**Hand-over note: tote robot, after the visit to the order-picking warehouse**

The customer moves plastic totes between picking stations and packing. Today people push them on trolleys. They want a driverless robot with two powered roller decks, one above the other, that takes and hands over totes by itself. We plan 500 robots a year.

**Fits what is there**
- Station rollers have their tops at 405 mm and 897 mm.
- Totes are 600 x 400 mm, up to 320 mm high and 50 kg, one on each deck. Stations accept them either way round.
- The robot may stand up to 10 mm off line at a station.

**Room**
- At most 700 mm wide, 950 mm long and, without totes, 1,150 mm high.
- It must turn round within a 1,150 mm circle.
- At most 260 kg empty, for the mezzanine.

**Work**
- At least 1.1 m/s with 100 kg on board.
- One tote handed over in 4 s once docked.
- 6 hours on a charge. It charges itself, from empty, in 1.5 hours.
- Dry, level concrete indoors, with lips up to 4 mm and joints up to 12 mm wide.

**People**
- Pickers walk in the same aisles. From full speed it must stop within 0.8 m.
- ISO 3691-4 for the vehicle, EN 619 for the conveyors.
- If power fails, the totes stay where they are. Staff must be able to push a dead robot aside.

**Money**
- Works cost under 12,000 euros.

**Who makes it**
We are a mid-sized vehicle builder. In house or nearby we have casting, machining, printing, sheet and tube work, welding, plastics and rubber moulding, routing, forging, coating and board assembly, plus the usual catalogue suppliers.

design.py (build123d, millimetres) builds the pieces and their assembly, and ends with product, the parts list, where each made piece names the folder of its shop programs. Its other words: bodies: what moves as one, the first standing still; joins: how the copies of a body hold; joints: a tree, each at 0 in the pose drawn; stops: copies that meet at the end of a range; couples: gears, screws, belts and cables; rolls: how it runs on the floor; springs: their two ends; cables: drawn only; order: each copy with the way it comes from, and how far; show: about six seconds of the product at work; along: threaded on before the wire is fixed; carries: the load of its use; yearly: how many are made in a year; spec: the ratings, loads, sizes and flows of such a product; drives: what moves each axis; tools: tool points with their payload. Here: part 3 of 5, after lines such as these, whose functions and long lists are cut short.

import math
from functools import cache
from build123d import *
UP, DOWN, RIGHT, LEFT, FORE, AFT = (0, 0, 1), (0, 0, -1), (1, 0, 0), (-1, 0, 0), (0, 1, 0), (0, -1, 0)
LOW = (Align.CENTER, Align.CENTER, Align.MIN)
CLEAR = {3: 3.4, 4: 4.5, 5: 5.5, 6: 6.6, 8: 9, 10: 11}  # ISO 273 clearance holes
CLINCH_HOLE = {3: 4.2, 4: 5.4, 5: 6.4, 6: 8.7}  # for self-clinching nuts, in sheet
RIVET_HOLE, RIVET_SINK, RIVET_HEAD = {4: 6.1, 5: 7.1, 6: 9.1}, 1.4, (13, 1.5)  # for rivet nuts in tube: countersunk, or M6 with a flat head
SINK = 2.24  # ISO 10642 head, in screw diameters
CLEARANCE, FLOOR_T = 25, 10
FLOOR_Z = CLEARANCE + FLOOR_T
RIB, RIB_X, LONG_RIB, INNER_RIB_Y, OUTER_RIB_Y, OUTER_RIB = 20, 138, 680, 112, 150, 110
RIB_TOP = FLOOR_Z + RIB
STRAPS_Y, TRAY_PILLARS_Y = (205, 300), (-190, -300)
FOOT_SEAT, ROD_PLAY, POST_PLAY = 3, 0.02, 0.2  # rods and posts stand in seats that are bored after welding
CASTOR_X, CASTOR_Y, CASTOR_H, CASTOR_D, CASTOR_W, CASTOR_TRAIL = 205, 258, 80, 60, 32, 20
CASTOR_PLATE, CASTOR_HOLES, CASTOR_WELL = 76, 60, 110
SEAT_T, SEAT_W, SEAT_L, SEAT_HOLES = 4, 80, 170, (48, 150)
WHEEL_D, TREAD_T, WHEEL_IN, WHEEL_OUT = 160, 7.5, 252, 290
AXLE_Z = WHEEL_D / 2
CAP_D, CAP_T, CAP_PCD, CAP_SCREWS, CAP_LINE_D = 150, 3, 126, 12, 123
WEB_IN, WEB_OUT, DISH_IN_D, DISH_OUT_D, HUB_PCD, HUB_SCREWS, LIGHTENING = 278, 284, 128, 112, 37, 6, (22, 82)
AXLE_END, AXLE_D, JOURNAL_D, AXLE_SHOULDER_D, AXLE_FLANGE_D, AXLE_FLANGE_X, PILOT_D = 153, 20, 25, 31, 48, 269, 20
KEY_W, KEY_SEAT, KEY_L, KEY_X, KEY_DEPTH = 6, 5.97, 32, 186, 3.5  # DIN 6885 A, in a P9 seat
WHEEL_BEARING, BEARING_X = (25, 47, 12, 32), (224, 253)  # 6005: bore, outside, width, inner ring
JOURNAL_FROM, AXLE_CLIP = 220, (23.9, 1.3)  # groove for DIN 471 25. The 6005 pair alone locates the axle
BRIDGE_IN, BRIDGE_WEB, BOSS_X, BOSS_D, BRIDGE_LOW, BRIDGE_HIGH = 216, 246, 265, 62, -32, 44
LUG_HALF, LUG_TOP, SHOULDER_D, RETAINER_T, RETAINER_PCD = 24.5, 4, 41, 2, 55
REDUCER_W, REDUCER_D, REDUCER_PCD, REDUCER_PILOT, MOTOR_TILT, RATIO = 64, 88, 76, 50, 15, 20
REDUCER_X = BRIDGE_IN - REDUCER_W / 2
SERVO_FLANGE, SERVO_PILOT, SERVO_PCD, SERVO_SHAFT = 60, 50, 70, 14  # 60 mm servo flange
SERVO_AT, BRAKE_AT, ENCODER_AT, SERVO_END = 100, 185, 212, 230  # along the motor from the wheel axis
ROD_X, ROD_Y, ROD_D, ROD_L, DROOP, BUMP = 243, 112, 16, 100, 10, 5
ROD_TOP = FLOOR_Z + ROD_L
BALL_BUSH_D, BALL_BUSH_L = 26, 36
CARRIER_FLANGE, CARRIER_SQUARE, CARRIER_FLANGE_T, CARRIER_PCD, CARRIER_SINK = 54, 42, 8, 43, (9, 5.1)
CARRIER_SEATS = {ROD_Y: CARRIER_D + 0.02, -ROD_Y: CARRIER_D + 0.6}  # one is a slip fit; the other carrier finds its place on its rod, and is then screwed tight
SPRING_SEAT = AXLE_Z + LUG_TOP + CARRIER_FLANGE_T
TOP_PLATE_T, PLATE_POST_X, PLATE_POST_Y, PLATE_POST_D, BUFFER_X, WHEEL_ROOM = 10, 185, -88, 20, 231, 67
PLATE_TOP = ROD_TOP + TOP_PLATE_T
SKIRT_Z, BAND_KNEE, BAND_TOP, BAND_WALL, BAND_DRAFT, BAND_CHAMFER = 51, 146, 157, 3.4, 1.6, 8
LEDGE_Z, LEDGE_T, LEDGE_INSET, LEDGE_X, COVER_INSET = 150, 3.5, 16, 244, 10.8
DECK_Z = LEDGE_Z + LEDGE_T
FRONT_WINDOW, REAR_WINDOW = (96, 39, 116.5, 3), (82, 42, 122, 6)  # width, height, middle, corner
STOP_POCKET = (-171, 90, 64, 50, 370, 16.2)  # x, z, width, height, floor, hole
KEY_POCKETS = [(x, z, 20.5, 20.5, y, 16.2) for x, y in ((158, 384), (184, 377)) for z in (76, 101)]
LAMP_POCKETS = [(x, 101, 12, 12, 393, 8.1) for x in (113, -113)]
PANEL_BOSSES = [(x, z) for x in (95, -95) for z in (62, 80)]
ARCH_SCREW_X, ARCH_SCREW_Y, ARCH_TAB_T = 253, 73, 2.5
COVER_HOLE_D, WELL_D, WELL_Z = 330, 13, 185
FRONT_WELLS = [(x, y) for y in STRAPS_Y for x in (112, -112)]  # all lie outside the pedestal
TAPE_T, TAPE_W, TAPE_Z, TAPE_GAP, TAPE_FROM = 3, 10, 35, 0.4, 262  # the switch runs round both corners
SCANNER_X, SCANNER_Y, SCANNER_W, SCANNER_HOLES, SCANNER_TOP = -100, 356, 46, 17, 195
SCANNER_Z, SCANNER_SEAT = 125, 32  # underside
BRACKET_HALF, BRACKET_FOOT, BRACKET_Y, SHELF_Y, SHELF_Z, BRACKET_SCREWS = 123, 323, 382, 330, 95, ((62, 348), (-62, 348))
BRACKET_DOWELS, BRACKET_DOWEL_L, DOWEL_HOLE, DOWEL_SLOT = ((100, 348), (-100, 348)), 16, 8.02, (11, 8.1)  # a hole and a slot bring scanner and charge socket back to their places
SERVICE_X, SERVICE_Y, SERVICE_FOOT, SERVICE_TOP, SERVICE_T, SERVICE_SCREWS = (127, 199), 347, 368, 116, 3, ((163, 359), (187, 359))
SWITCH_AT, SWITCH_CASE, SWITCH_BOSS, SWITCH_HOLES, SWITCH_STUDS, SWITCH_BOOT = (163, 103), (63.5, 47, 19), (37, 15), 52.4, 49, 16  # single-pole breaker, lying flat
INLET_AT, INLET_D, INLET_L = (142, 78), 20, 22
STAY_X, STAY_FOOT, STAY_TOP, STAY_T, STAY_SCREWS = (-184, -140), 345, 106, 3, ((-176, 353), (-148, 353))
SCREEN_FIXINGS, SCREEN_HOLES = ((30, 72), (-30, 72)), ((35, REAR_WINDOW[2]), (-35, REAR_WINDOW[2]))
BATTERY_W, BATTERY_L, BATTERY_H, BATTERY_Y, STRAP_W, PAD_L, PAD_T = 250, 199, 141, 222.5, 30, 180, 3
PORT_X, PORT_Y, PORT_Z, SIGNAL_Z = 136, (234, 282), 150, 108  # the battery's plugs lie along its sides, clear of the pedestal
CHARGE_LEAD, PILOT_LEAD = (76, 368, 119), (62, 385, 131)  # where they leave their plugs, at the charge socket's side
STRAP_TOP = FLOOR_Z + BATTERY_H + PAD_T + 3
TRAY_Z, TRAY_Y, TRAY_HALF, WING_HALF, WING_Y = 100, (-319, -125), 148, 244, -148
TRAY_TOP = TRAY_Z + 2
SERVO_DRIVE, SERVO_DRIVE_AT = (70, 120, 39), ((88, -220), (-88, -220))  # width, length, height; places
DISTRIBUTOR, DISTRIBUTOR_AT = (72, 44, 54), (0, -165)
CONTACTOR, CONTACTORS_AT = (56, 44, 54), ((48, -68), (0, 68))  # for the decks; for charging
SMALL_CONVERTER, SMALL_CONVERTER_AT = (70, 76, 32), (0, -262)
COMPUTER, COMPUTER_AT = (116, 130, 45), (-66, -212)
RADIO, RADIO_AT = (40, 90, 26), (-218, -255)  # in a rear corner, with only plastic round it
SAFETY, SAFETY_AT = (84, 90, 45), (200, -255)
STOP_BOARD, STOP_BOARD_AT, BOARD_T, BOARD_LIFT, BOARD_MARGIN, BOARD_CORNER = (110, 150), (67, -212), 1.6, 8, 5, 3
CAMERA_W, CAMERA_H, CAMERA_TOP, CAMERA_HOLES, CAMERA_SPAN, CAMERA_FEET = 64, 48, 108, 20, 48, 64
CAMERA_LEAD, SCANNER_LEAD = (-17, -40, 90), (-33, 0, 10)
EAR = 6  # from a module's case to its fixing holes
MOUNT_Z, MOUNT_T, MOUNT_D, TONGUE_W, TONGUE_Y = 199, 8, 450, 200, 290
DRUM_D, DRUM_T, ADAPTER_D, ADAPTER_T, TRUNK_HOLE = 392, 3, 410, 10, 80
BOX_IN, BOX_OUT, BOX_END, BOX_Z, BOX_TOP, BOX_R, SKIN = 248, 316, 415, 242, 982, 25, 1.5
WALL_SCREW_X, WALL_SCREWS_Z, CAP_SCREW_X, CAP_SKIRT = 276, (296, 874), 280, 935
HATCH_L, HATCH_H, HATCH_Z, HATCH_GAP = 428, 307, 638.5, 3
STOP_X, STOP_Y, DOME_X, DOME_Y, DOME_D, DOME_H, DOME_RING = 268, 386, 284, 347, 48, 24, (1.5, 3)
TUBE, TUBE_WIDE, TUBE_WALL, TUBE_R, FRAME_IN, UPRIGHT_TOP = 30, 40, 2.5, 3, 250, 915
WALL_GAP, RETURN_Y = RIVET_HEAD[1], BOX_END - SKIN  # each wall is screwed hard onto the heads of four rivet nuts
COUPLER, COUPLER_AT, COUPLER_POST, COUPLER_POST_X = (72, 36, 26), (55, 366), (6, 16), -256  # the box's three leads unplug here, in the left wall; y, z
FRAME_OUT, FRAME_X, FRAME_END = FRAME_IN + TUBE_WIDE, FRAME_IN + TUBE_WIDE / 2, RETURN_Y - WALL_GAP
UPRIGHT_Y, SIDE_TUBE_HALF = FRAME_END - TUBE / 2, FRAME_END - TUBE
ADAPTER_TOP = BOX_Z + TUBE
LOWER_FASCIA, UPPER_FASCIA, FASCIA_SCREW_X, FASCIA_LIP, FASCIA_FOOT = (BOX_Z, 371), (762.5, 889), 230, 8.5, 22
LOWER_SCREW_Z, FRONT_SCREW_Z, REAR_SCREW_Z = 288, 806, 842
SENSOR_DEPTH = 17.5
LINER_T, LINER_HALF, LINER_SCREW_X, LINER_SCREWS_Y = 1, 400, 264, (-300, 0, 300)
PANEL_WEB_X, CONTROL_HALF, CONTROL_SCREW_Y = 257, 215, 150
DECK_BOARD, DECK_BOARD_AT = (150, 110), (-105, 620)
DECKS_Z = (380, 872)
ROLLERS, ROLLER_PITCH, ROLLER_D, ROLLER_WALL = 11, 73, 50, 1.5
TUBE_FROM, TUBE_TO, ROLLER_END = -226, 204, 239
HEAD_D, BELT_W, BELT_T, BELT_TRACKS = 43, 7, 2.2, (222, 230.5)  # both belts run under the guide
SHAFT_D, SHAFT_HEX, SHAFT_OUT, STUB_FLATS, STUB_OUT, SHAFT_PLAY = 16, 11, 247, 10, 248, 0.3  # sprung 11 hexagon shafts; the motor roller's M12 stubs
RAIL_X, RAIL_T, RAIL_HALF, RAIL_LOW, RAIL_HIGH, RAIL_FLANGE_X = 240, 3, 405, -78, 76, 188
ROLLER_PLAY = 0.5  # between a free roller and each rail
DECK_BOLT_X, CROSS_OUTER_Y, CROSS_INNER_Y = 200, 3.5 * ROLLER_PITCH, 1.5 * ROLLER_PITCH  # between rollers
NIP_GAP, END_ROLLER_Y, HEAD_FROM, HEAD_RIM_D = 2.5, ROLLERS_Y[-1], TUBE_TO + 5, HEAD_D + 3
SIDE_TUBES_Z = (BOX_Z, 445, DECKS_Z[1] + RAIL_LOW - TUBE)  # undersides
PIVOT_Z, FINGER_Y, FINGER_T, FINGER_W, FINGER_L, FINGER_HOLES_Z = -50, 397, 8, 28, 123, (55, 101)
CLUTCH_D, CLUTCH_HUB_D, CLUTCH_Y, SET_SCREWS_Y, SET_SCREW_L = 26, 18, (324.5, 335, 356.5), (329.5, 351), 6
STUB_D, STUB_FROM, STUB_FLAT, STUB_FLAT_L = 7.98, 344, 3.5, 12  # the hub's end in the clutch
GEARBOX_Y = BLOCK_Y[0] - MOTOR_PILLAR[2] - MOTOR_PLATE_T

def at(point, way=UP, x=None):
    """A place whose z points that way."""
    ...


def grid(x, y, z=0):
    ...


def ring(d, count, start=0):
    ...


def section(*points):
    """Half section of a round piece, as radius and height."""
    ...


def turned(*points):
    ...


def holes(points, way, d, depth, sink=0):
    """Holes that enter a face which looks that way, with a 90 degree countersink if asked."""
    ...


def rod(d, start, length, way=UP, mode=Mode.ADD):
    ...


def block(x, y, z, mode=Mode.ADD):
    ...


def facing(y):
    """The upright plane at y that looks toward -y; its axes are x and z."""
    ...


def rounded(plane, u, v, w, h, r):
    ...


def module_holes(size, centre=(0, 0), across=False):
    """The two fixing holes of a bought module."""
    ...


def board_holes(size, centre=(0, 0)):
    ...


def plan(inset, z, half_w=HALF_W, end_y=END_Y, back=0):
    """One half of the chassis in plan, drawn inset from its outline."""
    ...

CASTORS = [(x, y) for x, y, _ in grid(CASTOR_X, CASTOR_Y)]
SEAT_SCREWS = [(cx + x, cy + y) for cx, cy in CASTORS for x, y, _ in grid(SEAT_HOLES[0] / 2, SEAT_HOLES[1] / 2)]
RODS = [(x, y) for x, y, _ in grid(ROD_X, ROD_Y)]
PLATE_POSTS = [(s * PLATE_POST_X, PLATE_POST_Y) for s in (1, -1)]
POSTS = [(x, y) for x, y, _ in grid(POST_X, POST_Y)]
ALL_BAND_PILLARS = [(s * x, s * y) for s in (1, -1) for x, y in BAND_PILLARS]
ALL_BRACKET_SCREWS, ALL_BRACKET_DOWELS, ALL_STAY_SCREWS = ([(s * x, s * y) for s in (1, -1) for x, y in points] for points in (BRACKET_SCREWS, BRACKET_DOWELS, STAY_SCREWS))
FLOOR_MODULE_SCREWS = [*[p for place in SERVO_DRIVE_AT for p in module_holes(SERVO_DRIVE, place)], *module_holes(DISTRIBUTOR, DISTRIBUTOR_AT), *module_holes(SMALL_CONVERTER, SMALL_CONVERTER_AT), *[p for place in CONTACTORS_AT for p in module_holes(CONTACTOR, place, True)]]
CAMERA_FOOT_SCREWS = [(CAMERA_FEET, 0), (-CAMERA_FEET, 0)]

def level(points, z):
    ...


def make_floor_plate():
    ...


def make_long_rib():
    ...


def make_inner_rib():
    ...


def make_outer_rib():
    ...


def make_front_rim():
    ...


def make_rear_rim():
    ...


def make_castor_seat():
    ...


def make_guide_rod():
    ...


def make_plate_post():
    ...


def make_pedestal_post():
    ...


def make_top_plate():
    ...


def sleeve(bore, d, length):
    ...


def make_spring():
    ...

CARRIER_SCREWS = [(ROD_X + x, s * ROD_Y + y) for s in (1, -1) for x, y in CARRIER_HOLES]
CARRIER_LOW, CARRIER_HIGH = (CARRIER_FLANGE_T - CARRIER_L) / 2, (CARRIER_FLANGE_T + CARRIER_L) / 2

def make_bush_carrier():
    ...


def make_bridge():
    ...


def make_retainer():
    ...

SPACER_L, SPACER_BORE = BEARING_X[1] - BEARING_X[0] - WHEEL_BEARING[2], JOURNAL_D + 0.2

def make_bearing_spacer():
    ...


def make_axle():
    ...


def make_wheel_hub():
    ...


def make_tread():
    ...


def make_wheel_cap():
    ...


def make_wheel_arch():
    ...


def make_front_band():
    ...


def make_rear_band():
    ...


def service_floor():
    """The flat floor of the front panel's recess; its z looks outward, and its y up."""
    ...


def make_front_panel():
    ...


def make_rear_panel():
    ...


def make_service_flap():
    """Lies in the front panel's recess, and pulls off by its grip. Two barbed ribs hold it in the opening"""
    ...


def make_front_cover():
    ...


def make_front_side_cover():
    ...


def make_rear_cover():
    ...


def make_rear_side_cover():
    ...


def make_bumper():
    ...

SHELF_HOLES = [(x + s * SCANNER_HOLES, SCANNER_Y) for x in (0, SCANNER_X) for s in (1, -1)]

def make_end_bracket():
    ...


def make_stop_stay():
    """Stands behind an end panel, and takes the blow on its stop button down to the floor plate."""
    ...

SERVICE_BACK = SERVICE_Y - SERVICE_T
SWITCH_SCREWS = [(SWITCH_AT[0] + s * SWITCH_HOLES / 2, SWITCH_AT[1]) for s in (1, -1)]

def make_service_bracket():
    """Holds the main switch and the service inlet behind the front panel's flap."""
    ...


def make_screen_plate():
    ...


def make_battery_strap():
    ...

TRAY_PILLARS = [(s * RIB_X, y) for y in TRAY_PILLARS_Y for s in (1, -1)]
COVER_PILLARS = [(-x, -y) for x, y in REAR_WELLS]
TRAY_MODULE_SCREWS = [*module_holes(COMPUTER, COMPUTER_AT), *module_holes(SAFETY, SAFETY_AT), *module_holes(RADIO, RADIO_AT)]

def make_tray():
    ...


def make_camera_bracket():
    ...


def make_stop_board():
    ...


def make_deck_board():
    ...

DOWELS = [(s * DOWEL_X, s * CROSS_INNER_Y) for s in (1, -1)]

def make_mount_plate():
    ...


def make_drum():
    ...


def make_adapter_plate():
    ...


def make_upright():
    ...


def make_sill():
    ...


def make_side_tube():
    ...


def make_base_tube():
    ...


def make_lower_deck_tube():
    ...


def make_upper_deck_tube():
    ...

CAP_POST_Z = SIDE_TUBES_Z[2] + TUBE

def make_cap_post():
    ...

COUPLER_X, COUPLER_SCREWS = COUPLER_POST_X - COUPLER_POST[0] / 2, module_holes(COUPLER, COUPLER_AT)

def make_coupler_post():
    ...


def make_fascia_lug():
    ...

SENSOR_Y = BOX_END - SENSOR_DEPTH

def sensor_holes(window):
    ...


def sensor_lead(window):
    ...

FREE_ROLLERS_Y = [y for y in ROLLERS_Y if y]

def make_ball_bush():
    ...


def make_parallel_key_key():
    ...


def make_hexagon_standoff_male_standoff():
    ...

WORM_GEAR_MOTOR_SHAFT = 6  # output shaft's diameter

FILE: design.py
# ---- Standard parts

SCREWS = {
    "Castor screw": ("ISO4762", 6, 12), "Seat screw": ("ISO4762", 6, 12), "Rod foot screw": ("ISO10642", 8, 25), "Post foot screw": ("ISO10642", 10, 30),
    "Top plate screw": ("ISO7380", 8, 25), "Bush screw": ("ISO4762", 5, 14), "Retainer screw": ("ISO7380", 3, 8), "Reducer screw": ("ISO4762", 6, 40),
    "Servo screw": ("ISO4762", 5, 16), "Wheel screw": ("ISO4762", 5, 14), "Wheel cap screw": ("ISO10642", 3, 8),
    "Floor module screw": ("ISO4762", 4, 10), "Camera screw": ("ISO7380", 4, 8), "Camera foot screw": ("ISO4762", 4, 10), "Tray screw": ("ISO4762", 5, 12),
    "Computer screw": ("ISO4762", 4, 8), "Board screw": ("ISO7380", 3, 6), "Strap screw": ("ISO4762", 5, 12), "Shelf screw": ("ISO4762", 4, 10),
    "Scanner screw": ("ISO4762", 4, 40), "Stay screw": ("ISO4762", 5, 12), "Screen plate screw": ("ISO7380", 4, 8), "Screen screw": ("ISO7380", 3, 6), "Panel screw": ("TAPPING", 3.5, 13), "Bracket screw": ("ISO4762", 5, 12),
    "Arch screw": ("ISO7380", 4, 12), "Band screw": ("ISO10642", 4, 12), "Cover screw": ("ISO7380", 5, 8), "Post head screw": ("ISO4762", 10, 25), "Box bolt": ("ISO4762", 10, 16),
    "Liner screw": ("ISO7380", 4, 12), "Member screw": ("ISO7380", 5, 8), "Coupler screw": ("ISO4762", 4, 10), "Guide screw": ("TAPPING", 4.2, 16),
    "Bar screw": ("ISO7380", 5, 8), "Deck bolt": ("ISO4762", 6, 16), "Gearbox screw": ("ISO7380", 3, 6), "Set screw": ("ISO4026", 4, SET_SCREW_L),
    "Motor plate screw": ("ISO7380", 3, 8), "Guard screw": ("ISO7380", 4, 8), "Service screw": ("ISO4762", 5, 12), "Switch screw": ("ISO7380", 3, 8),
    "Finger screw": ("ISO7380", 6, 12), "Flag screw": ("ISO4762", 5, 8), "Block screw": ("ISO7380", 6, 16), "Control screw": ("ISO7380", 5, 12), "Wall module screw": ("ISO4762", 4, 8),
    "Sensor screw": ("ISO7380", 3, 6), "Skin screw": ("ISO7380", 6, 16), "Wall cap screw": ("ISO7380", 8, 16),
}
CLINCH_NUTS = {"Castor nut": 6, "Board nut": 3, "Module nut": 4, "Pillar nut": 5, "Strap nut": 5, "Shelf nut": 4, "Screen nut": 4, "Member nut": 5, "Lug nut": 6}
RIVET_NUTS, FLAT_HEADS = {"Liner nut": 4, "Control nut": 5, "Deck nut": 6, "Wall nut": 6}, ("Wall nut",)
CLINCH_BODY = {3: (6.3, 1.5), 4: (7.9, 2), 5: (8.7, 2), 6: (11, 4)}
RIVET_L, RIVET_COLLAR = {4: 10.5, 5: 10, 6: 12}, TUBE_WALL + 1.5  # as set
CAP_HEAD = {3: 5.5, 4: 7, 5: 8.5, 6: 10, 8: 13, 10: 16}
BUTTON_HEAD = {3: 5.7, 4: 7.6, 5: 9.5, 6: 10.5, 8: 14}
HEX_KEY = {3: 2, 4: 2.5, 5: 3, 6: 4, 8: 5, 10: 6}


@cache
def make_screw(kind, d, length):
    r, tip = d / 2, min(0.12 * d, 0.6)
    shank = ((0, -length), (r - tip, -length), (r, tip - length))
    if kind == "ISO4762":
        head, top = ((r, 0), (CAP_HEAD[d] / 2, 0), (CAP_HEAD[d] / 2, 0.9 * d), (CAP_HEAD[d] / 2 - 0.1 * d, d)), d
    elif kind == "ISO7380":
        head, top = ((r, 0), (BUTTON_HEAD[d] / 2, 0), (BUTTON_HEAD[d] / 2, 0.08 * d), (0.45 * BUTTON_HEAD[d], 0.22 * d), (0.4 * d, 0.55 * d)), 0.55 * d
    elif kind == "ISO10642":
        head, top = ((r, r - SINK * r), (SINK * r, 0)), 0
    elif kind == "TAPPING":
        shank = ((0, -length), (0.1 * d, -length), (r, 0.8 * d - length))
        head, top = ((r, 0), (0.95 * d, 0), (0.95 * d, 0.48 * d), (0.63 * d, 0.83 * d)), 0.83 * d
    else:
        head, top = ((r, 0),), 0
    with BuildPart() as screw:
        revolve(section(*shank, *head, (0, top)), Axis.Z)
        with BuildSketch(Plane.XY.offset(top)):
            if kind == "TAPPING":
                Rectangle(d, 0.2 * d)
                Rectangle(0.2 * d, d)
            else:
                RegularPolygon((0.5 * d if kind == "ISO4026" else HEX_KEY[d]) / 2, 6, major_radius=False)
        extrude(amount=-0.4 * d, mode=Mode.SUBTRACT)
    return screw.part


def screws(name, points, way, frames=(Location(),)):
    """Copies of a screw whose heads look that way, in each frame."""
    return [frame * at(p, way) * make_screw(*SCREWS[name]) for frame in frames for p in points]


@cache
def clinch_nut(m):
    (d, h), shank = CLINCH_BODY[m], CLINCH_HOLE[m] / 2
    return turned((m / 2, -0.9), (shank, -0.9), (shank, 0), (d / 2, 0), (d / 2, h), (m / 2, h))


@cache
def rivet_nut(m, flat):
    r, lip, bore, (d, h) = RIVET_HOLE[m] / 2, RIVET_SINK / 2, m / 2 + 0.3, RIVET_HEAD
    head = ((r, 0), (d / 2, 0), (d / 2, h - 0.7), (d / 2 - 0.7, h), (bore, h)) if flat else ((r, -lip), (r + lip, 0), (bore, 0))
    fold = ((r - 0.1, -RIVET_COLLAR), (r + 1.2, -RIVET_COLLAR), (r + 1.2, -TUBE_WALL), (r, -TUBE_WALL))
    return turned((bore, -RIVET_COLLAR), (m / 2, -RIVET_COLLAR), (m / 2, -RIVET_L[m]), (r - 0.1, -RIVET_L[m]), *fold, *head)


def nuts(name, points, way, frames=(Location(),)):
    """Copies of a clinch or rivet nut, set from a face that looks that way, in each frame."""
    nut = clinch_nut(CLINCH_NUTS[name]) if name in CLINCH_NUTS else rivet_nut(RIVET_NUTS[name], name in FLAT_HEADS)
    return [frame * at(p, way) * nut for frame in frames for p in points]


def make_bearing_inner(size):
    return sleeve(size[0], size[3], size[2])


def make_bearing_outer(size):
    return sleeve(size[3] + 0.1, size[1], size[2])


def make_hex_pillar(m, flats, length, stud):
    with BuildPart() as spacer:
        with BuildSketch():
            RegularPolygon(flats / 2, 6, major_radius=False)
        extrude(amount=length)
        rod(m, (0, 0, 0), stud, DOWN)
        holes([(0, 0, length)], UP, m, pillar_depth(m, length))
    return spacer.part


def pillar_depth(m, length):
    return min(2.5 * m, length - 2)


BAND_PILLAR, TRAY_PILLAR, COVER_PILLAR = (4, 8, LEDGE_Z - FLOOR_Z, 8), (5, 8, TRAY_Z - RIB_TOP, 8), (5, 8, STRAP_TOP - TRAY_TOP, 8)
SCANNER_PILLAR = (4, 7, SCANNER_Z - SHELF_Z, 6)


def make_circlip(groove, t, width, lug):
    """DIN 471: the ring thins toward its lugs, which have holes for the pliers."""
    r = groove / 2
    with BuildPart() as clip:
        with BuildSketch():
            with Locations((0, 0.2 * width)):
                Circle(r + 0.8 * width)
            Rectangle(3 * lug, r + lug, align=(Align.CENTER, Align.MAX))
            Circle(r + lug, mode=Mode.INTERSECT)
            Circle(r, mode=Mode.SUBTRACT)
            Rectangle(lug, r + lug, align=(Align.CENTER, Align.MAX), mode=Mode.SUBTRACT)
            with Locations(*[(s * lug, -math.sqrt((r + lug / 2) ** 2 - lug**2)) for s in (1, -1)]):
                Circle(lug / 4.4, mode=Mode.SUBTRACT)
        extrude(amount=t)
    return clip.part


def make_dowel(length):
    return turned((0, 0), (3.2, 0), (4, 0.8), (4, length - 0.8), (3.2, length), (0, length))


def thin_nut(d, flats, height=4):
    with BuildPart() as nut:
        with BuildSketch():
            RegularPolygon(flats / 2, 6, major_radius=False)
            Circle(d / 2, mode=Mode.SUBTRACT)
        extrude(amount=height)
    return nut.part


def make_panel_nut():
    with BuildPart() as nut:
        with BuildSketch():
            Circle(10)
            with PolarLocations(10, 8):
                Circle(0.9, mode=Mode.SUBTRACT)
            Circle(8, mode=Mode.SUBTRACT)
        extrude(amount=4)
    return nut.part


CASTOR_HUB = (0, -CASTOR_TRAIL, CASTOR_D / 2)


def make_castor_plate():
    with BuildPart() as plate:
        extrude(rounded(Plane.XY.offset(CASTOR_H - 4), 0, 0, CASTOR_PLATE, CASTOR_PLATE, 6), amount=4)
        rod(56, (0, 0, CASTOR_H - 9), 5)
        rod(14, (0, 0, CASTOR_H - 17), 8)
        rod(24, (0, 0, CASTOR_H - 19), 2)
        holes(grid(CASTOR_HOLES / 2, CASTOR_HOLES / 2, CASTOR_H), UP, CLEAR[6], 4)
    return plate.part


def make_castor_fork():
    crown, (_, y, z) = CASTOR_H - 16.95, CASTOR_HUB
    with BuildPart() as fork:
        rod(58, (0, 0, crown), 7.9)
        with BuildSketch(Plane.YZ.offset(CASTOR_W / 2 + 1.5), Plane.YZ.offset(-CASTOR_W / 2 - 4.5)):
            Polygon((19, crown + 1), (-20, crown + 1), (y - 11, z), (y - 6, z - 9), (y + 6, z - 9))
        extrude(amount=3)
        rod(10, (-CASTOR_W / 2 - 7, y, z), CASTOR_W + 14, RIGHT)
        holes([(0, 0, crown + 7.9)], UP, 14.1, 7.9)
    return fork.part


def make_castor_wheel():
    with BuildPart() as wheel:
        Cylinder(CASTOR_D / 2, CASTOR_W)
        fillet(wheel.edges().filter_by(GeomType.CIRCLE), 4)
        Cylinder(9, CASTOR_W + 2.8)
        Cylinder(5.03, CASTOR_W + 4, mode=Mode.SUBTRACT)
    return wheel.part


REDUCER_THREADS = ring(REDUCER_PCD, 4, 45 - MOTOR_TILT)
SERVO_HOLES = ring(SERVO_PCD, 4, 45)
HOLLOW_D, HOLLOW_FROM, HOLLOW_TO = 31.8, BRIDGE_IN - REDUCER_W - 2, BRIDGE_IN + 2  # the hollow shaft floats along its key, 2 short of the journal
HOLLOW_COLLAR = (44, 16, 10)


def make_reducer_housing():  # x: output, y: input
    with BuildPart() as housing:
        rod(REDUCER_D, (-REDUCER_W / 2, 0, 0), REDUCER_W, RIGHT)
        chamfer(housing.edges().filter_by(GeomType.CIRCLE), 1.5)
        rod(REDUCER_PILOT, (-REDUCER_W / 2 - 2, 0, 0), REDUCER_W + 4, RIGHT)
        rod(SERVO_FLANGE - 2, (0, 25, 0), SERVO_AT - 25, FORE)
        extrude(rounded(facing(SERVO_AT), 0, 0, SERVO_FLANGE, SERVO_FLANGE, 4), amount=20)
        rod(HOLLOW_D + 0.1, (-50, 0, 0), 100, RIGHT, Mode.SUBTRACT)
        d, start, width = HOLLOW_COLLAR
        for way in (RIGHT, LEFT):
            rod(d + 0.1, (way[0] * (start - 0.05), 0, 0), width + 0.1, way, Mode.SUBTRACT)
        for d, depth in ((12.1, SERVO_AT), (25, 32), (SERVO_PILOT + 0.04, 3.5)):
            holes([(0, SERVO_AT, 0)], FORE, d, depth)
        holes([(x, SERVO_AT, z) for x, z in SERVO_HOLES], FORE, 5, 12)
        for way in (RIGHT, LEFT):
            holes([(way[0] * REDUCER_W / 2, y, z) for y, z in REDUCER_THREADS], way, 6, 12)
    return housing.part


def make_reducer_output():  # along z, like the axle
    with BuildPart() as shaft:
        rod(HOLLOW_D, (0, 0, HOLLOW_FROM), HOLLOW_TO - HOLLOW_FROM)
        d, start, width = HOLLOW_COLLAR
        for way in (UP, DOWN):
            rod(d, (0, 0, REDUCER_X + way[2] * start), width, way)
        rod(AXLE_D, (0, 0, HOLLOW_FROM), HOLLOW_TO - HOLLOW_FROM, mode=Mode.SUBTRACT)
        block((-KEY_W / 2, KEY_W / 2), (0, AXLE_D / 2 + 2.8), (HOLLOW_FROM, HOLLOW_TO), Mode.SUBTRACT)
    return shaft.part


def make_reducer_input():
    with BuildPart() as shaft:
        rod(12, (0, HOLLOW_D / 2 + 0.4, 0), 60, FORE)
        rod(24, (0, SERVO_AT - 31.9, 0), 27, FORE)
        holes([(0, SERVO_AT - 4.9, 0)], FORE, SERVO_SHAFT, 23.1)
        block((-2.5, 2.5), (SERVO_AT - 28, SERVO_AT), (0, SERVO_SHAFT / 2 + 2.3), Mode.SUBTRACT)  # keyway
    return shaft.part


def servo_case(start, end):
    with BuildPart() as case:
        with BuildSketch(facing(start)):
            RegularPolygon(SERVO_FLANGE / 2, 8, major_radius=False, rotation=22.5)
        extrude(amount=end - start, dir=FORE)
    return case.part


def make_servo_stator():
    with BuildPart() as stator:
        add(servo_case(SERVO_AT, BRAKE_AT))
        extrude(rounded(facing(SERVO_AT), 0, 0, SERVO_FLANGE, SERVO_FLANGE, 4), amount=7, dir=FORE)
        rod(SERVO_PILOT, (0, SERVO_AT - 3, 0), 3, FORE)
        block((-18, -2), (145, 170), (30, 44))  # keyed plug
        holes([(x, SERVO_AT, z) for x, z in SERVO_HOLES], AFT, CLEAR[5], 7)
        holes([(0, BRAKE_AT, 0)], FORE, SERVO_SHAFT + 0.06, 100)
        holes([(0, BRAKE_AT - 10, 0)], FORE, 33, 58)
    return stator.part


def make_servo_rotor():
    with BuildPart() as rotor:
        rod(SERVO_SHAFT, (0, SERVO_AT - 28, 0), SERVO_END - SERVO_AT + 20, FORE)
        rod(32, (0, BRAKE_AT - 67.9, 0), 57.8, FORE)
        block((-2.5, 2.5), (SERVO_AT - 26, SERVO_AT - 6), (0, SERVO_SHAFT / 2 + 2))  # its 5 x 5 key
    return rotor.part


def make_servo_brake():
    with BuildPart() as brake:
        add(servo_case(BRAKE_AT, ENCODER_AT))
        block((-6, 6), (BRAKE_AT + 4, ENCODER_AT - 6), (25, 38))  # keyed plug
        holes([(0, ENCODER_AT, 0)], FORE, SERVO_SHAFT + 0.2, 30)
    return brake.part


def make_servo_encoder():
    with BuildPart() as encoder:
        add(servo_case(ENCODER_AT, SERVO_END))
        chamfer(encoder.faces().sort_by(Axis.Y)[-1].edges(), 2)
        block((2, 18), (ENCODER_AT + 1, SERVO_END - 4), (25, 40))  # keyed plug
        holes([(0, ENCODER_AT, 0)], AFT, SERVO_SHAFT + 0.2, 12)
    return encoder.part


def make_module(size, fins=0):
    """A cased unit on a base with two ears, with a row of sockets at each end."""
    w, length, h = size
    with BuildPart() as unit:
        extrude(rounded(Plane.XY, 0, 0, w, length, 3), amount=h)
        extrude(rounded(Plane.XY, 0, 0, 20, length + 4 * EAR, 4), amount=3)
        holes(level(module_holes(size), 3), UP, CLEAR[4], 3)
        if fins:
            with Locations((0, 0, h)), GridLocations((w - 12) / fins, 0, fins, 1):
                Box((w - 12) / fins - 2.5, length - 16, 10, mode=Mode.SUBTRACT)
        with Locations((0, 0, h - 12)), GridLocations((w - 8) / 3, length, 3, 2):
            Box((w - 8) / 3 - 4, 2, 10, mode=Mode.SUBTRACT)
    return unit.part


def make_battery():
    front, port = BATTERY_L / 2, [y - BATTERY_Y for y in PORT_Y]
    with BuildPart() as pack:
        Box(BATTERY_W, BATTERY_L, BATTERY_H, align=LOW)
        fillet(pack.edges().filter_by(Axis.Y), 4)
        block((-60, 60), (front - 25, front), (70, 125), Mode.SUBTRACT)
        block((-60, 60), (front - 7, front - 1), (90, 106))  # handle
        for s in (1, -1):  # keyed plugs, drawn mated: the load's at +x, and the dock's at -x
            block((s * BATTERY_W / 2, s * (PORT_X + 10)), port, (PORT_Z - FLOOR_Z - 18, PORT_Z - FLOOR_Z + 18))
        block((-BATTERY_W / 2, -PORT_X - 6), port, (SIGNAL_Z - FLOOR_Z - 12, SIGNAL_Z - FLOOR_Z + 12))  # CAN and power key
        block((BATTERY_W / 2, PORT_X + 10), port, (INLET_AT[1] - FLOOR_Z - 10, INLET_AT[1] - FLOOR_Z + 10))  # the hand charger's
    return pack.part


def make_main_switch():  # x along its case; y from the face that is screwed on
    (w, depth, h), (boss_w, boss_h) = SWITCH_CASE, SWITCH_BOSS
    with BuildPart() as switch:
        block((-w / 2, w / 2), (-depth, 0), (-h / 2, h / 2))
        block((-boss_w / 2, boss_w / 2), (0, 6), (-boss_h / 2, boss_h / 2))
        with BuildSketch():
            Polygon((-6, 6), (6, 6), (12, 20), (6, 22))  # the toggle
        extrude(amount=4, both=True)
        for s in (1, -1):
            rod(10, (s * SWITCH_STUDS / 2, -depth, 0), SWITCH_BOOT, AFT)  # M6 studs, under their boots
        holes([(s * SWITCH_HOLES / 2, 0, 0) for s in (1, -1)], FORE, 3, 6)
    return switch.part


def make_service_inlet():
    r = INLET_D / 2
    with BuildPart() as inlet:
        add(turned((0, -INLET_L), (r, -INLET_L), (r, 0), (r + 3, 0), (r + 3, 3), (r, 3), (r, 12), (0, 12)))
        holes(level(ring(10, 4, 45), 12), UP, 3, 10)  # the contacts lie sunk
    return inlet.part


def make_clutch_hub():  # along z, like the finger's hub
    start, middle, _ = CLUTCH_Y
    with BuildPart() as hub:
        rod(CLUTCH_HUB_D, (0, 0, start), middle - start)
        rod(12, (0, 0, middle), 7)
        holes([(0, 0, start)], DOWN, WORM_GEAR_MOTOR_SHAFT + 0.02, middle - start, WORM_GEAR_MOTOR_SHAFT + 0.8)
        holes([(0, -CLUTCH_HUB_D / 2, SET_SCREWS_Y[0])], AFT, 4, CLUTCH_HUB_D / 2)
    return hub.part


def make_clutch_housing():
    _, middle, end = CLUTCH_Y
    with BuildPart() as housing:
        rod(CLUTCH_D, (0, 0, middle), end - middle)
        chamfer(housing.edges().filter_by(GeomType.CIRCLE), 0.5)
        holes([(0, 0, middle)], DOWN, 12.06, 7.1)
        holes([(0, 0, end)], UP, 8, end - STUB_FROM + 0.5, 8.8)
        holes([(0, -CLUTCH_D / 2, SET_SCREWS_Y[1])], AFT, 4, CLUTCH_D / 2)
    return housing.part


def make_battery_pad():
    with BuildPart() as pad:
        Box(PAD_L, STRAP_W - 5, PAD_T, align=LOW)
    return pad.part


def make_floor_camera():
    with BuildPart() as camera:
        extrude(rounded(Plane.XY, 0, 0, CAMERA_W, CAMERA_W, 8), amount=10 - CAMERA_H)
        rod(60, (0, 0, 10 - CAMERA_H), 10, DOWN)  # ring light round the lens
        holes([(0, 0, -CAMERA_H)], DOWN, 28, 6)
        rod(12, (CAMERA_LEAD[0], -CAMERA_W / 2, CAMERA_LEAD[2] - CAMERA_TOP), -CAMERA_LEAD[1] - CAMERA_W / 2, AFT)  # M12 socket
        holes([(s * CAMERA_HOLES, 0, 0) for s in (1, -1)], UP, 4, 8)
    return camera.part


SCANNER_FEET = [(s * SCANNER_HOLES, 0) for s in (1, -1)]


def make_scanner():
    shoulder, top = BAND_TOP - SCANNER_Z + 4, SCANNER_TOP - SCANNER_Z
    with BuildPart() as scanner:
        extrude(rounded(Plane.XY, 0, 0, SCANNER_W, SCANNER_W, 4), amount=shoulder)
        rod(25.5, (0, 4, shoulder), top - shoulder - 3)
        extrude(rounded(Plane.XY.offset(shoulder), 0, -12, 26, 14, 3), amount=top - shoulder)
        rod(27, (0, 4, top - 3), 3)
        rod(14, SCANNER_LEAD, -SCANNER_LEAD[0] - SCANNER_W / 2, RIGHT)  # M12 socket
        for d, depth in ((CLEAR[4], shoulder), (7.4, shoulder - SCANNER_SEAT)):
            holes(level(SCANNER_FEET, shoulder), UP, d, depth)
    return scanner.part


def make_charge_socket():
    w, h, z, r = FRONT_WINDOW
    with BuildPart() as socket:
        block((-w / 2 - 2, w / 2 + 2), (345, 400), (SHELF_Z, z + h / 2 + 3))
        loft([rounded(facing(400), 0, z + 0.5, w - 4, h - 4, r), rounded(facing(368), 0, z + 3, 50, 22, r)], mode=Mode.SUBTRACT)
        for x in (12, -12):
            rod(9, (x, 368, z + 3), 12, FORE)  # contacts
        for lift in (-2, 8):
            rod(3.5, (0, 368, z + lift), 6, FORE)  # pilot pins, which the charger bridges last and leaves first
        for lead, d in ((CHARGE_LEAD, 24), (PILOT_LEAD, 10)):  # keyed plugs, drawn mated
            rod(d, lead, lead[0] - w / 2 - 2, LEFT)
        holes([(s * SCANNER_HOLES, SCANNER_Y, SHELF_Z) for s in (1, -1)], DOWN, 4, 9)
    return socket.part


def make_screen():
    w, h, z, r = REAR_WINDOW
    with BuildPart() as screen:
        extrude(rounded(facing(BRACKET_Y + 2), 0, z, w + 8, h + 6, 3), amount=14, dir=FORE)
        extrude(rounded(facing(BRACKET_Y + 16), 0, z, w - 1.5, h - 1.5, r - 0.5), amount=6, dir=FORE)
        holes([(x, BRACKET_Y + 2, v) for x, v in SCREEN_HOLES], AFT, 3, 6)
        holes([(35, BRACKET_Y + 2, 106)], AFT, 8, 6)  # socket
    return screen.part


def make_tape_switch():
    with BuildPart() as tape:
        extrude(plan(-TAPE_T, TAPE_Z - TAPE_W / 2), amount=TAPE_W, dir=UP)
        extrude(plan(0, 0, back=-1), amount=60, dir=UP, mode=Mode.SUBTRACT)
        block((-400, 400), (TAPE_FROM, 450), (0, 60), Mode.INTERSECT)
    return tape.part


def make_stop_body():
    return turned((0, -30), (7.7, -30), (7.7, -9.5), (8, -9.5), (8, 0), (10, 0), (10, 4), (9, 5), (0, 5))


def make_stop_head():
    with BuildPart() as head:
        rod(25, (0, 0, 11), 10.5)
        fillet(head.edges().filter_by(GeomType.CIRCLE), 3)
        rod(20, (0, 0, 5), 6)
    return head.part


def make_chassis_stop_head():
    with BuildPart() as head:
        rod(40, (0, 0, 5), 4.5)
        fillet(head.edges().group_by(Axis.Z)[-1], 2.5)
        rod(20, (0, 0, 9.5), 1.5)
        fillet(head.edges().group_by(Axis.Z)[-1], 1)
    return head.part


def make_dome():
    rim_w, rim_h = DOME_RING
    with BuildPart() as dome:
        rod(DOME_D - 2 * rim_w, (0, 0, 0), DOME_H)
        fillet(dome.edges().group_by(Axis.Z)[-1], DOME_H - 6)
        rod(DOME_D, (0, 0, 0), rim_h)
        rod(16, (0, 0, 0), 12, DOWN)
    return dome.part


def make_fascia_sensor(window, lenses):
    x, z, w, h, r = window
    with BuildPart() as sensor:
        extrude(rounded(facing(SENSOR_Y), x, z, w - 0.8, h - 0.8, r - 0.4), amount=SENSOR_DEPTH, dir=FORE)
        holes([(x + u, BOX_END, z + v) for u, v, _ in lenses], FORE, lenses[0][2], 1)
        holes([(u, SENSOR_Y, v) for u, v in sensor_holes(window)], AFT, 3, 6)
        holes([(x, SENSOR_Y, sensor_lead(window))], AFT, 6, 6)  # socket
    return sensor.part


def head_outline():
    """The ribbed-belt head's outside, from the tube's end. Its ribs are"""
    r, start, end = HEAD_D / 2, BELT_TRACKS[0] - 0.5, BELT_TRACKS[1] + BELT_W + 0.5
    return [(ROLLER_D / 2, HEAD_FROM), (HEAD_RIM_D / 2, HEAD_FROM), (HEAD_RIM_D / 2, start), (r, start), (r, end), (HEAD_RIM_D / 2, end), (HEAD_RIM_D / 2, ROLLER_END)]


ROLLER_BORE = SHAFT_D / 2 + 0.03


def make_roller_tube():
    return sleeve(ROLLER_D - 2 * ROLLER_WALL, ROLLER_D, TUBE_TO - TUBE_FROM)


def make_roller_head():
    r, inner = ROLLER_D / 2 - ROLLER_WALL, TUBE_TO - 18
    return turned((ROLLER_BORE, inner), (r, inner), (r, TUBE_TO), (ROLLER_D / 2, TUBE_TO), *head_outline(), (ROLLER_BORE, ROLLER_END))


def make_roller_end():
    r, inner = ROLLER_D / 2 - ROLLER_WALL, TUBE_FROM + 18
    return turned((ROLLER_BORE, inner), (r, inner), (r, TUBE_FROM), (ROLLER_D / 2, TUBE_FROM), (ROLLER_D / 2, 3 - ROLLER_END), (r - 1, -ROLLER_END), (ROLLER_BORE, -ROLLER_END))


def make_roller_shaft():
    half = RAIL_X - ROLLER_PLAY
    with BuildPart() as shaft:
        with BuildSketch():
            RegularPolygon(SHAFT_HEX / 2, 6, major_radius=False)
        extrude(amount=SHAFT_OUT, both=True)
        rod(SHAFT_D, (0, 0, TUBE_TO - 18), half - TUBE_TO + 18)  # the bearings' inner sleeves
        rod(SHAFT_D, (0, 0, -half), half + TUBE_FROM + 18)
    return shaft.part


def make_motor_roller_shell():
    r = ROLLER_D / 2
    return turned((8.03, -ROLLER_END), (r - 2.5, -ROLLER_END), (r, 3 - ROLLER_END), *head_outline(), (8.03, ROLLER_END), (8.03, TUBE_TO - 6), (r - ROLLER_WALL, TUBE_TO - 6), (r - ROLLER_WALL, -215), (8.03, -215))


def make_motor_roller_core():
    half = [(6, STUB_OUT), (6, RAIL_X), (8, RAIL_X)]
    with BuildPart() as core:
        revolve(section((0, STUB_OUT), *half, (8, TUBE_TO - 6.1), (12, TUBE_TO - 6.1), (12, 190), (8, 190), (8, 40), (20, 40), (20, -40), (22, -40), (22, -214.9), (8, -214.9), *[(r, -z) for r, z in half[::-1]], (0, -STUB_OUT)), Axis.Z)
        for sx, sz, _ in grid(1, 1):
            block((sx * STUB_FLATS / 2, sx * 7), (-7, 7), (sz * RAIL_X, sz * STUB_OUT), Mode.SUBTRACT)
    return core.part


def make_trunk_bush():
    r = TRUNK_HOLE / 2 - 0.15
    return turned((r - 2, -12), (r, -12), (r, 0), (r + 5, 0), (r + 5, 2), (r - 0.5, 2), (r - 2, 0.5))


def make_belt():
    with BuildPart() as belt:
        with BuildSketch():
            SlotCenterToCenter(ROLLER_PITCH, HEAD_D + 2 * BELT_T)
            SlotCenterToCenter(ROLLER_PITCH, HEAD_D, mode=Mode.SUBTRACT)
        extrude(amount=BELT_W)
    return belt.part


def barrel_sensor(length):
    return turned((0, 0), (4, 0), (4, length - 0.5), (3.5, length), (0, length))


# ---- Where the copies stand

SIDES = (Location(), Rot(0, 0, 180))  # right and left, or front and rear
AXLES = [side * at((0, 0, AXLE_Z), RIGHT, FORE) for side in SIDES]
BRIDGES = [side * Pos(0, 0, AXLE_Z) for side in SIDES]
SERVOS = [Pos(s * REDUCER_X, 0, AXLE_Z) * Rot(MOTOR_TILT, 0, 0) for s in (1, -1)]
SEATS = [Pos(x, y, 0) for x, y in CASTORS]
DECKS = [Pos(0, 0, z) for z in DECKS_Z]
RAILS = [deck * side for deck in DECKS for side in SIDES]
FINGERS = [deck * Pos(0, 0, PIVOT_Z) for deck in DECKS]
HUBS = [finger * at((0, 0, 0), FORE, RIGHT) for finger in FINGERS]
GEARMOTORS = [finger * at((0, GEARBOX_Y, 0), FORE, LEFT) for finger in FINGERS]
FREE_ROLLERS = [deck * at((0, y, 0), RIGHT, FORE) for deck in DECKS for y in FREE_ROLLERS_Y]
MOTOR_ROLLERS = [deck * at((0, 0, 0), RIGHT, FORE) for deck in DECKS]
TOP_STOPS = [side * Pos(STOP_X, STOP_Y, BOX_TOP + 0.5) for side in SIDES]
DOMES = [side * Pos(DOME_X, -DOME_Y, BOX_TOP) for side in SIDES]
CHASSIS_STOPS = [side * at((STOP_POCKET[0], STOP_POCKET[4], STOP_POCKET[1]), FORE) for side in SIDES]
KEYS = [SIDES[1] * at((x, y, z), FORE) for x, z, _, _, y, _ in KEY_POCKETS]
LAMPS = [SIDES[1] * at((x, y, z), FORE) for x, z, _, _, y, _ in LAMP_POCKETS]
CONTACTOR_PLACES = [Pos(*place, FLOOR_Z) * Rot(0, 0, 90) for place in CONTACTORS_AT]
COUPLER_PLACE = at((COUPLER_X, *COUPLER_AT), LEFT, AFT)
SWITCH_PLACE, INLET_PLACE = Pos(SWITCH_AT[0], SERVICE_BACK, SWITCH_AT[1]), at((INLET_AT[0], SERVICE_Y, INLET_AT[1]), FORE, UP)
CARRIERS = [bridge * Pos(ROD_X, y, LUG_TOP) for bridge in BRIDGES for y in CARRIER_SEATS]
WALL_FIXINGS = [((side * WALL_SCREW_X, way[1] * FRAME_END, z), way) for way in (FORE, AFT) for side in (1, -1) for z in WALL_SCREWS_Z]
SCANNERS = [Pos(SCANNER_X, SCANNER_Y, 0), SIDES[1] * Pos(0, SCANNER_Y, 0)]
HATCH = at((SKIN - BOX_OUT, 0, HATCH_Z), LEFT, AFT)
BOARDS = [(Pos(*STOP_BOARD_AT, TRAY_TOP), STOP_BOARD), (at((-PANEL_WEB_X, *DECK_BOARD_AT), LEFT, AFT), DECK_BOARD)]
LUGS = [(sx, sy, z) for sy, upper in ((1, FRONT_SCREW_Z), (-1, REAR_SCREW_Z)) for z in (LOWER_SCREW_Z, upper) for sx in (1, -1)]


def on_wall(place):
    return at((-PANEL_WEB_X, *place), LEFT, UP)


def each(places, piece):
    return [place * piece for place in places]


def spots(points, z):
    return [Pos(x, y, z) for x, y in points]


if __name__ == "__main__":
    assembly = Compound(children=[
        Location() * make_floor_plate(),  # Floor plate-1
        *each(spots([(RIB_X, 0), (-RIB_X, 0)], FLOOR_Z), make_long_rib()),  # Long rib
        *each([Pos(0, s * INNER_RIB_Y, FLOOR_Z) * Rot(0, 0, 90) for s in (1, -1)], make_inner_rib()),  # Inner rib
        *each([Pos(p) * Rot(0, 0, 90) for p in grid(RIB_X + (RIB + OUTER_RIB) / 2, OUTER_RIB_Y, FLOOR_Z)], make_outer_rib()),  # Outer rib
        SIDES[0] * make_front_rim(),  # Front rim-1
        SIDES[1] * make_rear_rim(),  # Rear rim-1
        *each(spots(ALL_BRACKET_DOWELS, CLEARANCE), make_dowel(BRACKET_DOWEL_L)),  # Bracket dowel
        *each(spots(CASTORS, FLOOR_Z), make_castor_seat()),  # Castor seat
        *nuts("Castor nut", grid(CASTOR_HOLES / 2, CASTOR_HOLES / 2, CASTOR_H + SEAT_T), UP, SEATS),  # Castor nut
        *each(SEATS, make_castor_plate()),  # Castor plate
        *each(SEATS, make_castor_fork()),  # Castor fork
        *each([seat * at(CASTOR_HUB, RIGHT) for seat in SEATS], make_castor_wheel()),  # Castor wheel
        *screws("Castor screw", grid(CASTOR_HOLES / 2, CASTOR_HOLES / 2, CASTOR_H - 4), DOWN, SEATS),  # Castor screw
        *screws("Seat screw", level(SEAT_SCREWS, FLOOR_Z + SEAT_T), UP),  # Seat screw
        *each(spots(RODS, FLOOR_Z - FOOT_SEAT), make_guide_rod()),  # Guide rod
        *each(spots(PLATE_POSTS, FLOOR_Z - FOOT_SEAT), make_plate_post()),  # Plate post
        *each(spots(POSTS, FLOOR_Z - FOOT_SEAT), make_pedestal_post()),  # Pedestal post
        *screws("Rod foot screw", level(RODS + PLATE_POSTS, CLEARANCE), DOWN),  # Rod foot screw
        *screws("Post foot screw", level(POSTS, CLEARANCE), DOWN),  # Post foot screw
        *each(spots(RODS, FLOOR_Z), sleeve(ROD_D + 1, 32, 3)),  # Droop buffer
        *each(spots(RODS, SPRING_SEAT), make_spring()),  # Spring
        *each([Pos(0, 0, ROD_TOP + TOP_PLATE_T / 2) * Rot(0, turn, 0) for turn in (0, 180)], make_top_plate()),  # Top plate
        *each(spots([(BUFFER_X, 0), (-BUFFER_X, 0)], ROD_TOP), turned((0, 0), (8, 0), (6.7, -6), (0, -6))),  # Bump buffer
        *screws("Top plate screw", level(RODS + PLATE_POSTS, PLATE_TOP), UP),  # Top plate screw
        *each(BRIDGES, make_bridge()),  # Bridge
        *each(CARRIERS, make_bush_carrier()),  # Bush carrier
        *each([carrier * Pos(0, 0, z) for carrier in CARRIERS for z in (CARRIER_LOW, CARRIER_HIGH - BALL_BUSH_L)], make_ball_bush()),  # Ball bush
        *screws("Bush screw", level(CARRIER_SCREWS, LUG_TOP + CARRIER_FLANGE_T - CARRIER_SINK[1]), UP, BRIDGES),  # Bush screw
        *each([axle * Pos(0, 0, z) for axle in AXLES for z in BEARING_X], make_bearing_outer(WHEEL_BEARING)),  # Wheel bearing outer ring
        *each([axle * Pos(0, 0, z) for axle in AXLES for z in BEARING_X], make_bearing_inner(WHEEL_BEARING)),  # Wheel bearing inner ring
        *each([axle * Pos(0, 0, BEARING_X[1] - SPACER_L) for axle in AXLES], make_bearing_spacer()),  # Bearing spacer
        *each([axle * Pos(0, 0, BOSS_X) for axle in AXLES], make_retainer()),  # Retainer
        *screws("Retainer screw", level(ring(RETAINER_PCD, 4), BOSS_X + RETAINER_T), UP, AXLES),  # Retainer screw
        *each(AXLES, make_axle()),  # Axle
        *each([axle * Pos(0, 0, BEARING_X[0] - 1.2) for axle in AXLES], make_circlip(AXLE_CLIP[0], 1.2, 3, 4.4)),  # Axle circlip
        *each([axle * at((0, AXLE_D / 2 - KEY_DEPTH, KEY_X), FORE, UP) for axle in AXLES], make_parallel_key_key()),  # Key
        *each(SERVOS, make_reducer_housing()),  # Reducer housing
        *each(AXLES, make_reducer_output()),  # Reducer output
        *each(SERVOS, make_reducer_input()),  # Reducer input
        *screws("Reducer screw", level(ring(REDUCER_PCD, 4, 45), BRIDGE_WEB), UP, AXLES),  # Reducer screw
        *each(SERVOS, make_servo_stator()),  # Servo stator
        *each(SERVOS, make_servo_rotor()),  # Servo rotor
        *each(SERVOS, make_servo_brake()),  # Servo brake
        *each(SERVOS, make_servo_encoder()),  # Servo encoder
        *screws("Servo screw", [(x, SERVO_AT + 7, z) for x, z in SERVO_HOLES], FORE, SERVOS),  # Servo screw
        *each(AXLES, make_wheel_hub()),  # Wheel hub
        *each(AXLES, make_tread()),  # Tread
        *screws("Wheel screw", level(ring(HUB_PCD, HUB_SCREWS), WEB_OUT), UP, AXLES),  # Wheel screw
        *each([axle * Pos(0, 0, WHEEL_OUT) for axle in AXLES], make_wheel_cap()),  # Wheel cap
        *screws("Wheel cap screw", level(ring(CAP_PCD, CAP_SCREWS), WHEEL_OUT + CAP_T), UP, AXLES),  # Wheel cap screw
        *each(spots(SERVO_DRIVE_AT, FLOOR_Z), make_module(SERVO_DRIVE, 7)),  # Servo drive
        Pos(*DISTRIBUTOR_AT, FLOOR_Z) * make_module(DISTRIBUTOR, 7),  # Power distributor-1
        *each(CONTACTOR_PLACES, make_module(CONTACTOR)),  # Contactor
        Pos(*SMALL_CONVERTER_AT, FLOOR_Z) * make_module(SMALL_CONVERTER, 7),  # Chassis converter-1
        *screws("Floor module screw", level(FLOOR_MODULE_SCREWS, FLOOR_Z + 3), UP),  # Floor module screw
        Pos(0, 0, FLOOR_Z) * make_camera_bracket(),  # Camera bracket-1
        Pos(0, 0, CAMERA_TOP) * make_floor_camera(),  # Floor camera-1
        *screws("Camera screw", [(s * CAMERA_HOLES, 0, CAMERA_TOP + 2) for s in (1, -1)], UP),  # Camera screw
        *screws("Camera foot screw", level(CAMERA_FOOT_SCREWS, FLOOR_Z + 2), UP),  # Camera foot screw
        *each(spots(TRAY_PILLARS, RIB_TOP), make_hex_pillar(*TRAY_PILLAR)),  # Tray pillar
        Location() * make_tray(),  # Tray-1
        *screws("Tray screw", level(TRAY_PILLARS, TRAY_TOP), UP),  # Tray screw
        *nuts("Pillar nut", level(COVER_PILLARS, TRAY_Z), DOWN),  # Pillar nut
        *nuts("Module nut", level(TRAY_MODULE_SCREWS, TRAY_Z), DOWN),  # Module nut
        *[n for base, size in BOARDS for n in nuts("Board nut", level(board_holes(size), -2), DOWN, [base])],  # Board nut
        *each(spots(COVER_PILLARS, TRAY_TOP), make_hex_pillar(*COVER_PILLAR)),  # Cover pillar
        Pos(*COMPUTER_AT, TRAY_TOP) * make_module(COMPUTER, 12),  # Computer-1
        Pos(*SAFETY_AT, TRAY_TOP) * make_module(SAFETY),  # Safety controller-1
        Pos(*RADIO_AT, TRAY_TOP) * make_module(RADIO),  # Radio-1
        *screws("Computer screw", level(TRAY_MODULE_SCREWS, TRAY_TOP + 3), UP),  # Computer screw
        *each([base * p for base, size in BOARDS for p in spots(board_holes(size), 0)], make_hexagon_standoff_male_standoff()),  # Board pillar
        BOARDS[0][0] * Pos(0, 0, BOARD_LIFT) * make_stop_board(),  # Stop board-1
        BOARDS[1][0] * Pos(0, 0, BOARD_LIFT) * make_deck_board(),  # Deck board-1

        *[s for base, size in BOARDS for s in screws("Board screw", level(board_holes(size), BOARD_LIFT + BOARD_T), UP, [base])],  # Board screw
        Pos(0, BATTERY_Y, FLOOR_Z) * make_battery(),  # Battery-1
        *each([Pos(0, y, FLOOR_Z + BATTERY_H) for y in STRAPS_Y], make_battery_pad()),  # Battery pad
        *each([Pos(0, y, RIB_TOP) for y in STRAPS_Y], make_battery_strap()),  # Battery strap
        *nuts("Strap nut", level(FRONT_WELLS, STRAP_TOP - 3), DOWN),  # Strap nut
        *screws("Strap screw", [(s * RIB_X, y, RIB_TOP + 3) for y in STRAPS_Y for s in (1, -1)], UP),  # Strap screw
        Location() * make_service_bracket(),  # Service bracket-1
        *screws("Service screw", level(SERVICE_SCREWS, FLOOR_Z + SERVICE_T), UP),  # Service screw
        SWITCH_PLACE * make_main_switch(),  # Main switch-1
        *screws("Switch screw", [(x, SERVICE_Y, z) for x, z in SWITCH_SCREWS], FORE),  # Switch screw
        INLET_PLACE * make_service_inlet(),  # Service inlet-1
        INLET_PLACE * Pos(0, 0, -SERVICE_T - 4) * thin_nut(INLET_D, 24),  # Inlet nut-1
        *each(SIDES, make_end_bracket()),  # End bracket
        *nuts("Shelf nut", level(SCANNER_FEET, SHELF_Z - 3), DOWN, SCANNERS),  # Shelf nut
        *nuts("Screen nut", [(x, BRACKET_Y - 3, z) for x, z in SCREEN_FIXINGS], AFT, SIDES[1:]),  # Screen nut
        *each([scanner * p for scanner in SCANNERS for p in spots(SCANNER_FEET, SHELF_Z)], make_hex_pillar(*SCANNER_PILLAR)),  # Scanner pillar
        *each([scanner * Pos(0, 0, SCANNER_Z) for scanner in SCANNERS], make_scanner()),  # Laser scanner
        *screws("Scanner screw", level(SCANNER_FEET, SCANNER_Z + SCANNER_SEAT), UP, SCANNERS),  # Scanner screw
        Location() * make_charge_socket(),  # Charge socket-1
        *screws("Shelf screw", level(SHELF_HOLES[:2], SHELF_Z - 3), DOWN),  # Shelf screw
        SIDES[1] * make_screen_plate(),  # Screen plate-1
        SIDES[1] * make_screen(),  # Touchscreen-1
        *screws("Screen plate screw", [(x, BRACKET_Y + 2, z) for x, z in SCREEN_FIXINGS], FORE, SIDES[1:]),  # Screen plate screw
        *screws("Screen screw", [(x, BRACKET_Y, z) for x, z in SCREEN_HOLES], AFT, SIDES[1:]),  # Screen screw
        SIDES[0] * make_front_panel(),  # Front panel-1
        service_floor().location * make_service_flap(),  # Service flap-1
        SIDES[1] * make_rear_panel(),  # Rear panel-1
        *screws("Panel screw", [(x, BRACKET_Y - 3, z) for x, z in PANEL_BOSSES], AFT, SIDES),  # Panel screw
        *screws("Bracket screw", level(ALL_BRACKET_SCREWS, FLOOR_Z + 3), UP),  # Bracket screw
        *each(SIDES, make_stop_stay()),  # Stop stay
        *screws("Stay screw", level(ALL_STAY_SCREWS, FLOOR_Z + STAY_T), UP),  # Stay screw
        *each(CHASSIS_STOPS, make_stop_body()),  # Chassis stop body
        *each(CHASSIS_STOPS, make_chassis_stop_head()),  # Chassis stop head
        *each(KEYS, turned((0, -24), (7.7, -24), (7.7, -10), (8, -10), (8, 0), (9.4, 0), (9.4, 1.5), (7, 1.5), (7, 2.5), (0, 3))),  # Push button
        *each(LAMPS, turned((0, -9), (4, -9), (4, 0), (5.2, 0), (5.2, 1), (0, 2))),  # Pilot lamp
        *each([p * Pos(0, 0, -6) for p in LAMPS], thin_nut(8, 13)),  # Lamp nut
        *each([p * Pos(0, 0, -6 - STAY_T) for p in CHASSIS_STOPS] + [p * Pos(0, 0, -6) for p in KEYS + TOP_STOPS] + [p * Pos(0, 0, -4 - SKIN) for p in DOMES], make_panel_nut()),  # Panel nut
        *each(SIDES, make_tape_switch()),  # Tape switch
        *each(SIDES, make_bumper()),  # Bumper
        *each(spots(ALL_BAND_PILLARS, FLOOR_Z), make_hex_pillar(*BAND_PILLAR)),  # Band pillar
        *each(SIDES, make_wheel_arch()),  # Wheel arch
        *screws("Arch screw", grid(ARCH_SCREW_X, ARCH_SCREW_Y, PLATE_TOP + ARCH_TAB_T), UP),  # Arch screw
        SIDES[0] * make_front_band(),  # Front band-1
        SIDES[1] * make_rear_band(),  # Rear band-1
        *screws("Band screw", level(ALL_BAND_PILLARS, DECK_Z), UP),  # Band screw
        SIDES[0] * make_front_cover(),  # Front cover-1
        SIDES[0] * make_front_side_cover(),  # Front side cover-1
        SIDES[1] * make_rear_cover(),  # Rear cover-1
        SIDES[1] * make_rear_side_cover(),  # Rear side cover-1
        *screws("Cover screw", level(FRONT_WELLS + COVER_PILLARS, WELL_Z), UP),  # Cover screw
        Pos(0, 0, MOUNT_Z) * make_mount_plate(),  # Mount plate-1
        Pos(0, 0, MOUNT_Z + MOUNT_T) * make_drum(),  # Drum-1
        Pos(0, 0, ADAPTER_TOP - ADAPTER_T) * make_adapter_plate(),  # Adapter plate-1
        *screws("Post head screw", level(POSTS, MOUNT_Z + MOUNT_T), UP),  # Post head screw
        *each(spots(DOWELS, ADAPTER_TOP - ADAPTER_T), make_dowel(20)),  # Dowel
        *each([at((0, 0, MOUNT_Z), DOWN), Pos(0, 0, ADAPTER_TOP)], make_trunk_bush()),  # Trunk bush
        *each([side * Pos(FRAME_X, 0, BOX_Z + TUBE / 2) for side in SIDES], make_sill()),  # Sill
        *each([side * Pos(FRAME_X, s * UPRIGHT_Y, BOX_Z) for side in SIDES for s in (1, -1)], make_upright()),  # Upright
        *each([side * Pos(FRAME_X, 0, z + TUBE / 2) for side in SIDES for z in SIDE_TUBES_Z[1:]], make_side_tube()),  # Side tube
        *each([Pos(0, s * CROSS_INNER_Y, ADAPTER_TOP + TUBE / 2) for s in (1, -1)], make_base_tube()),  # Base tube
        *each([Pos(0, s * CROSS_OUTER_Y, ADAPTER_TOP + TUBE / 2) for s in (1, -1)], make_lower_deck_tube()),  # Lower deck tube
        *each([Pos(0, s * CROSS_OUTER_Y, SIDE_TUBES_Z[2] + TUBE / 2) for s in (1, -1)], make_upper_deck_tube()),  # Upper deck tube
        *each([side * Pos(CAP_SCREW_X, 0, CAP_POST_Z) for side in SIDES], make_cap_post()),  # Cap post
        Pos(COUPLER_POST_X, COUPLER_AT[0], ADAPTER_TOP) * make_coupler_post(),  # Coupler post-1
        *each([Pos(sx * FRAME_IN, sy * RETURN_Y, z) * Rot(180 * (sy < 0), 180 * (sx < 0), 0) for sx, sy, z in LUGS], make_fascia_lug()),  # Fascia lug
        *[n for sx, sy, z in LUGS for n in nuts("Lug nut", [(sx * FASCIA_SCREW_X, sy * (RETURN_Y - 3), z)], (0, -sy, 0))],  # Lug nut
        *nuts("Liner nut", [(LINER_SCREW_X, y, z) for z in SIDE_TUBES_Z[1:] for y in LINER_SCREWS_Y], DOWN, SIDES),  # Liner nut
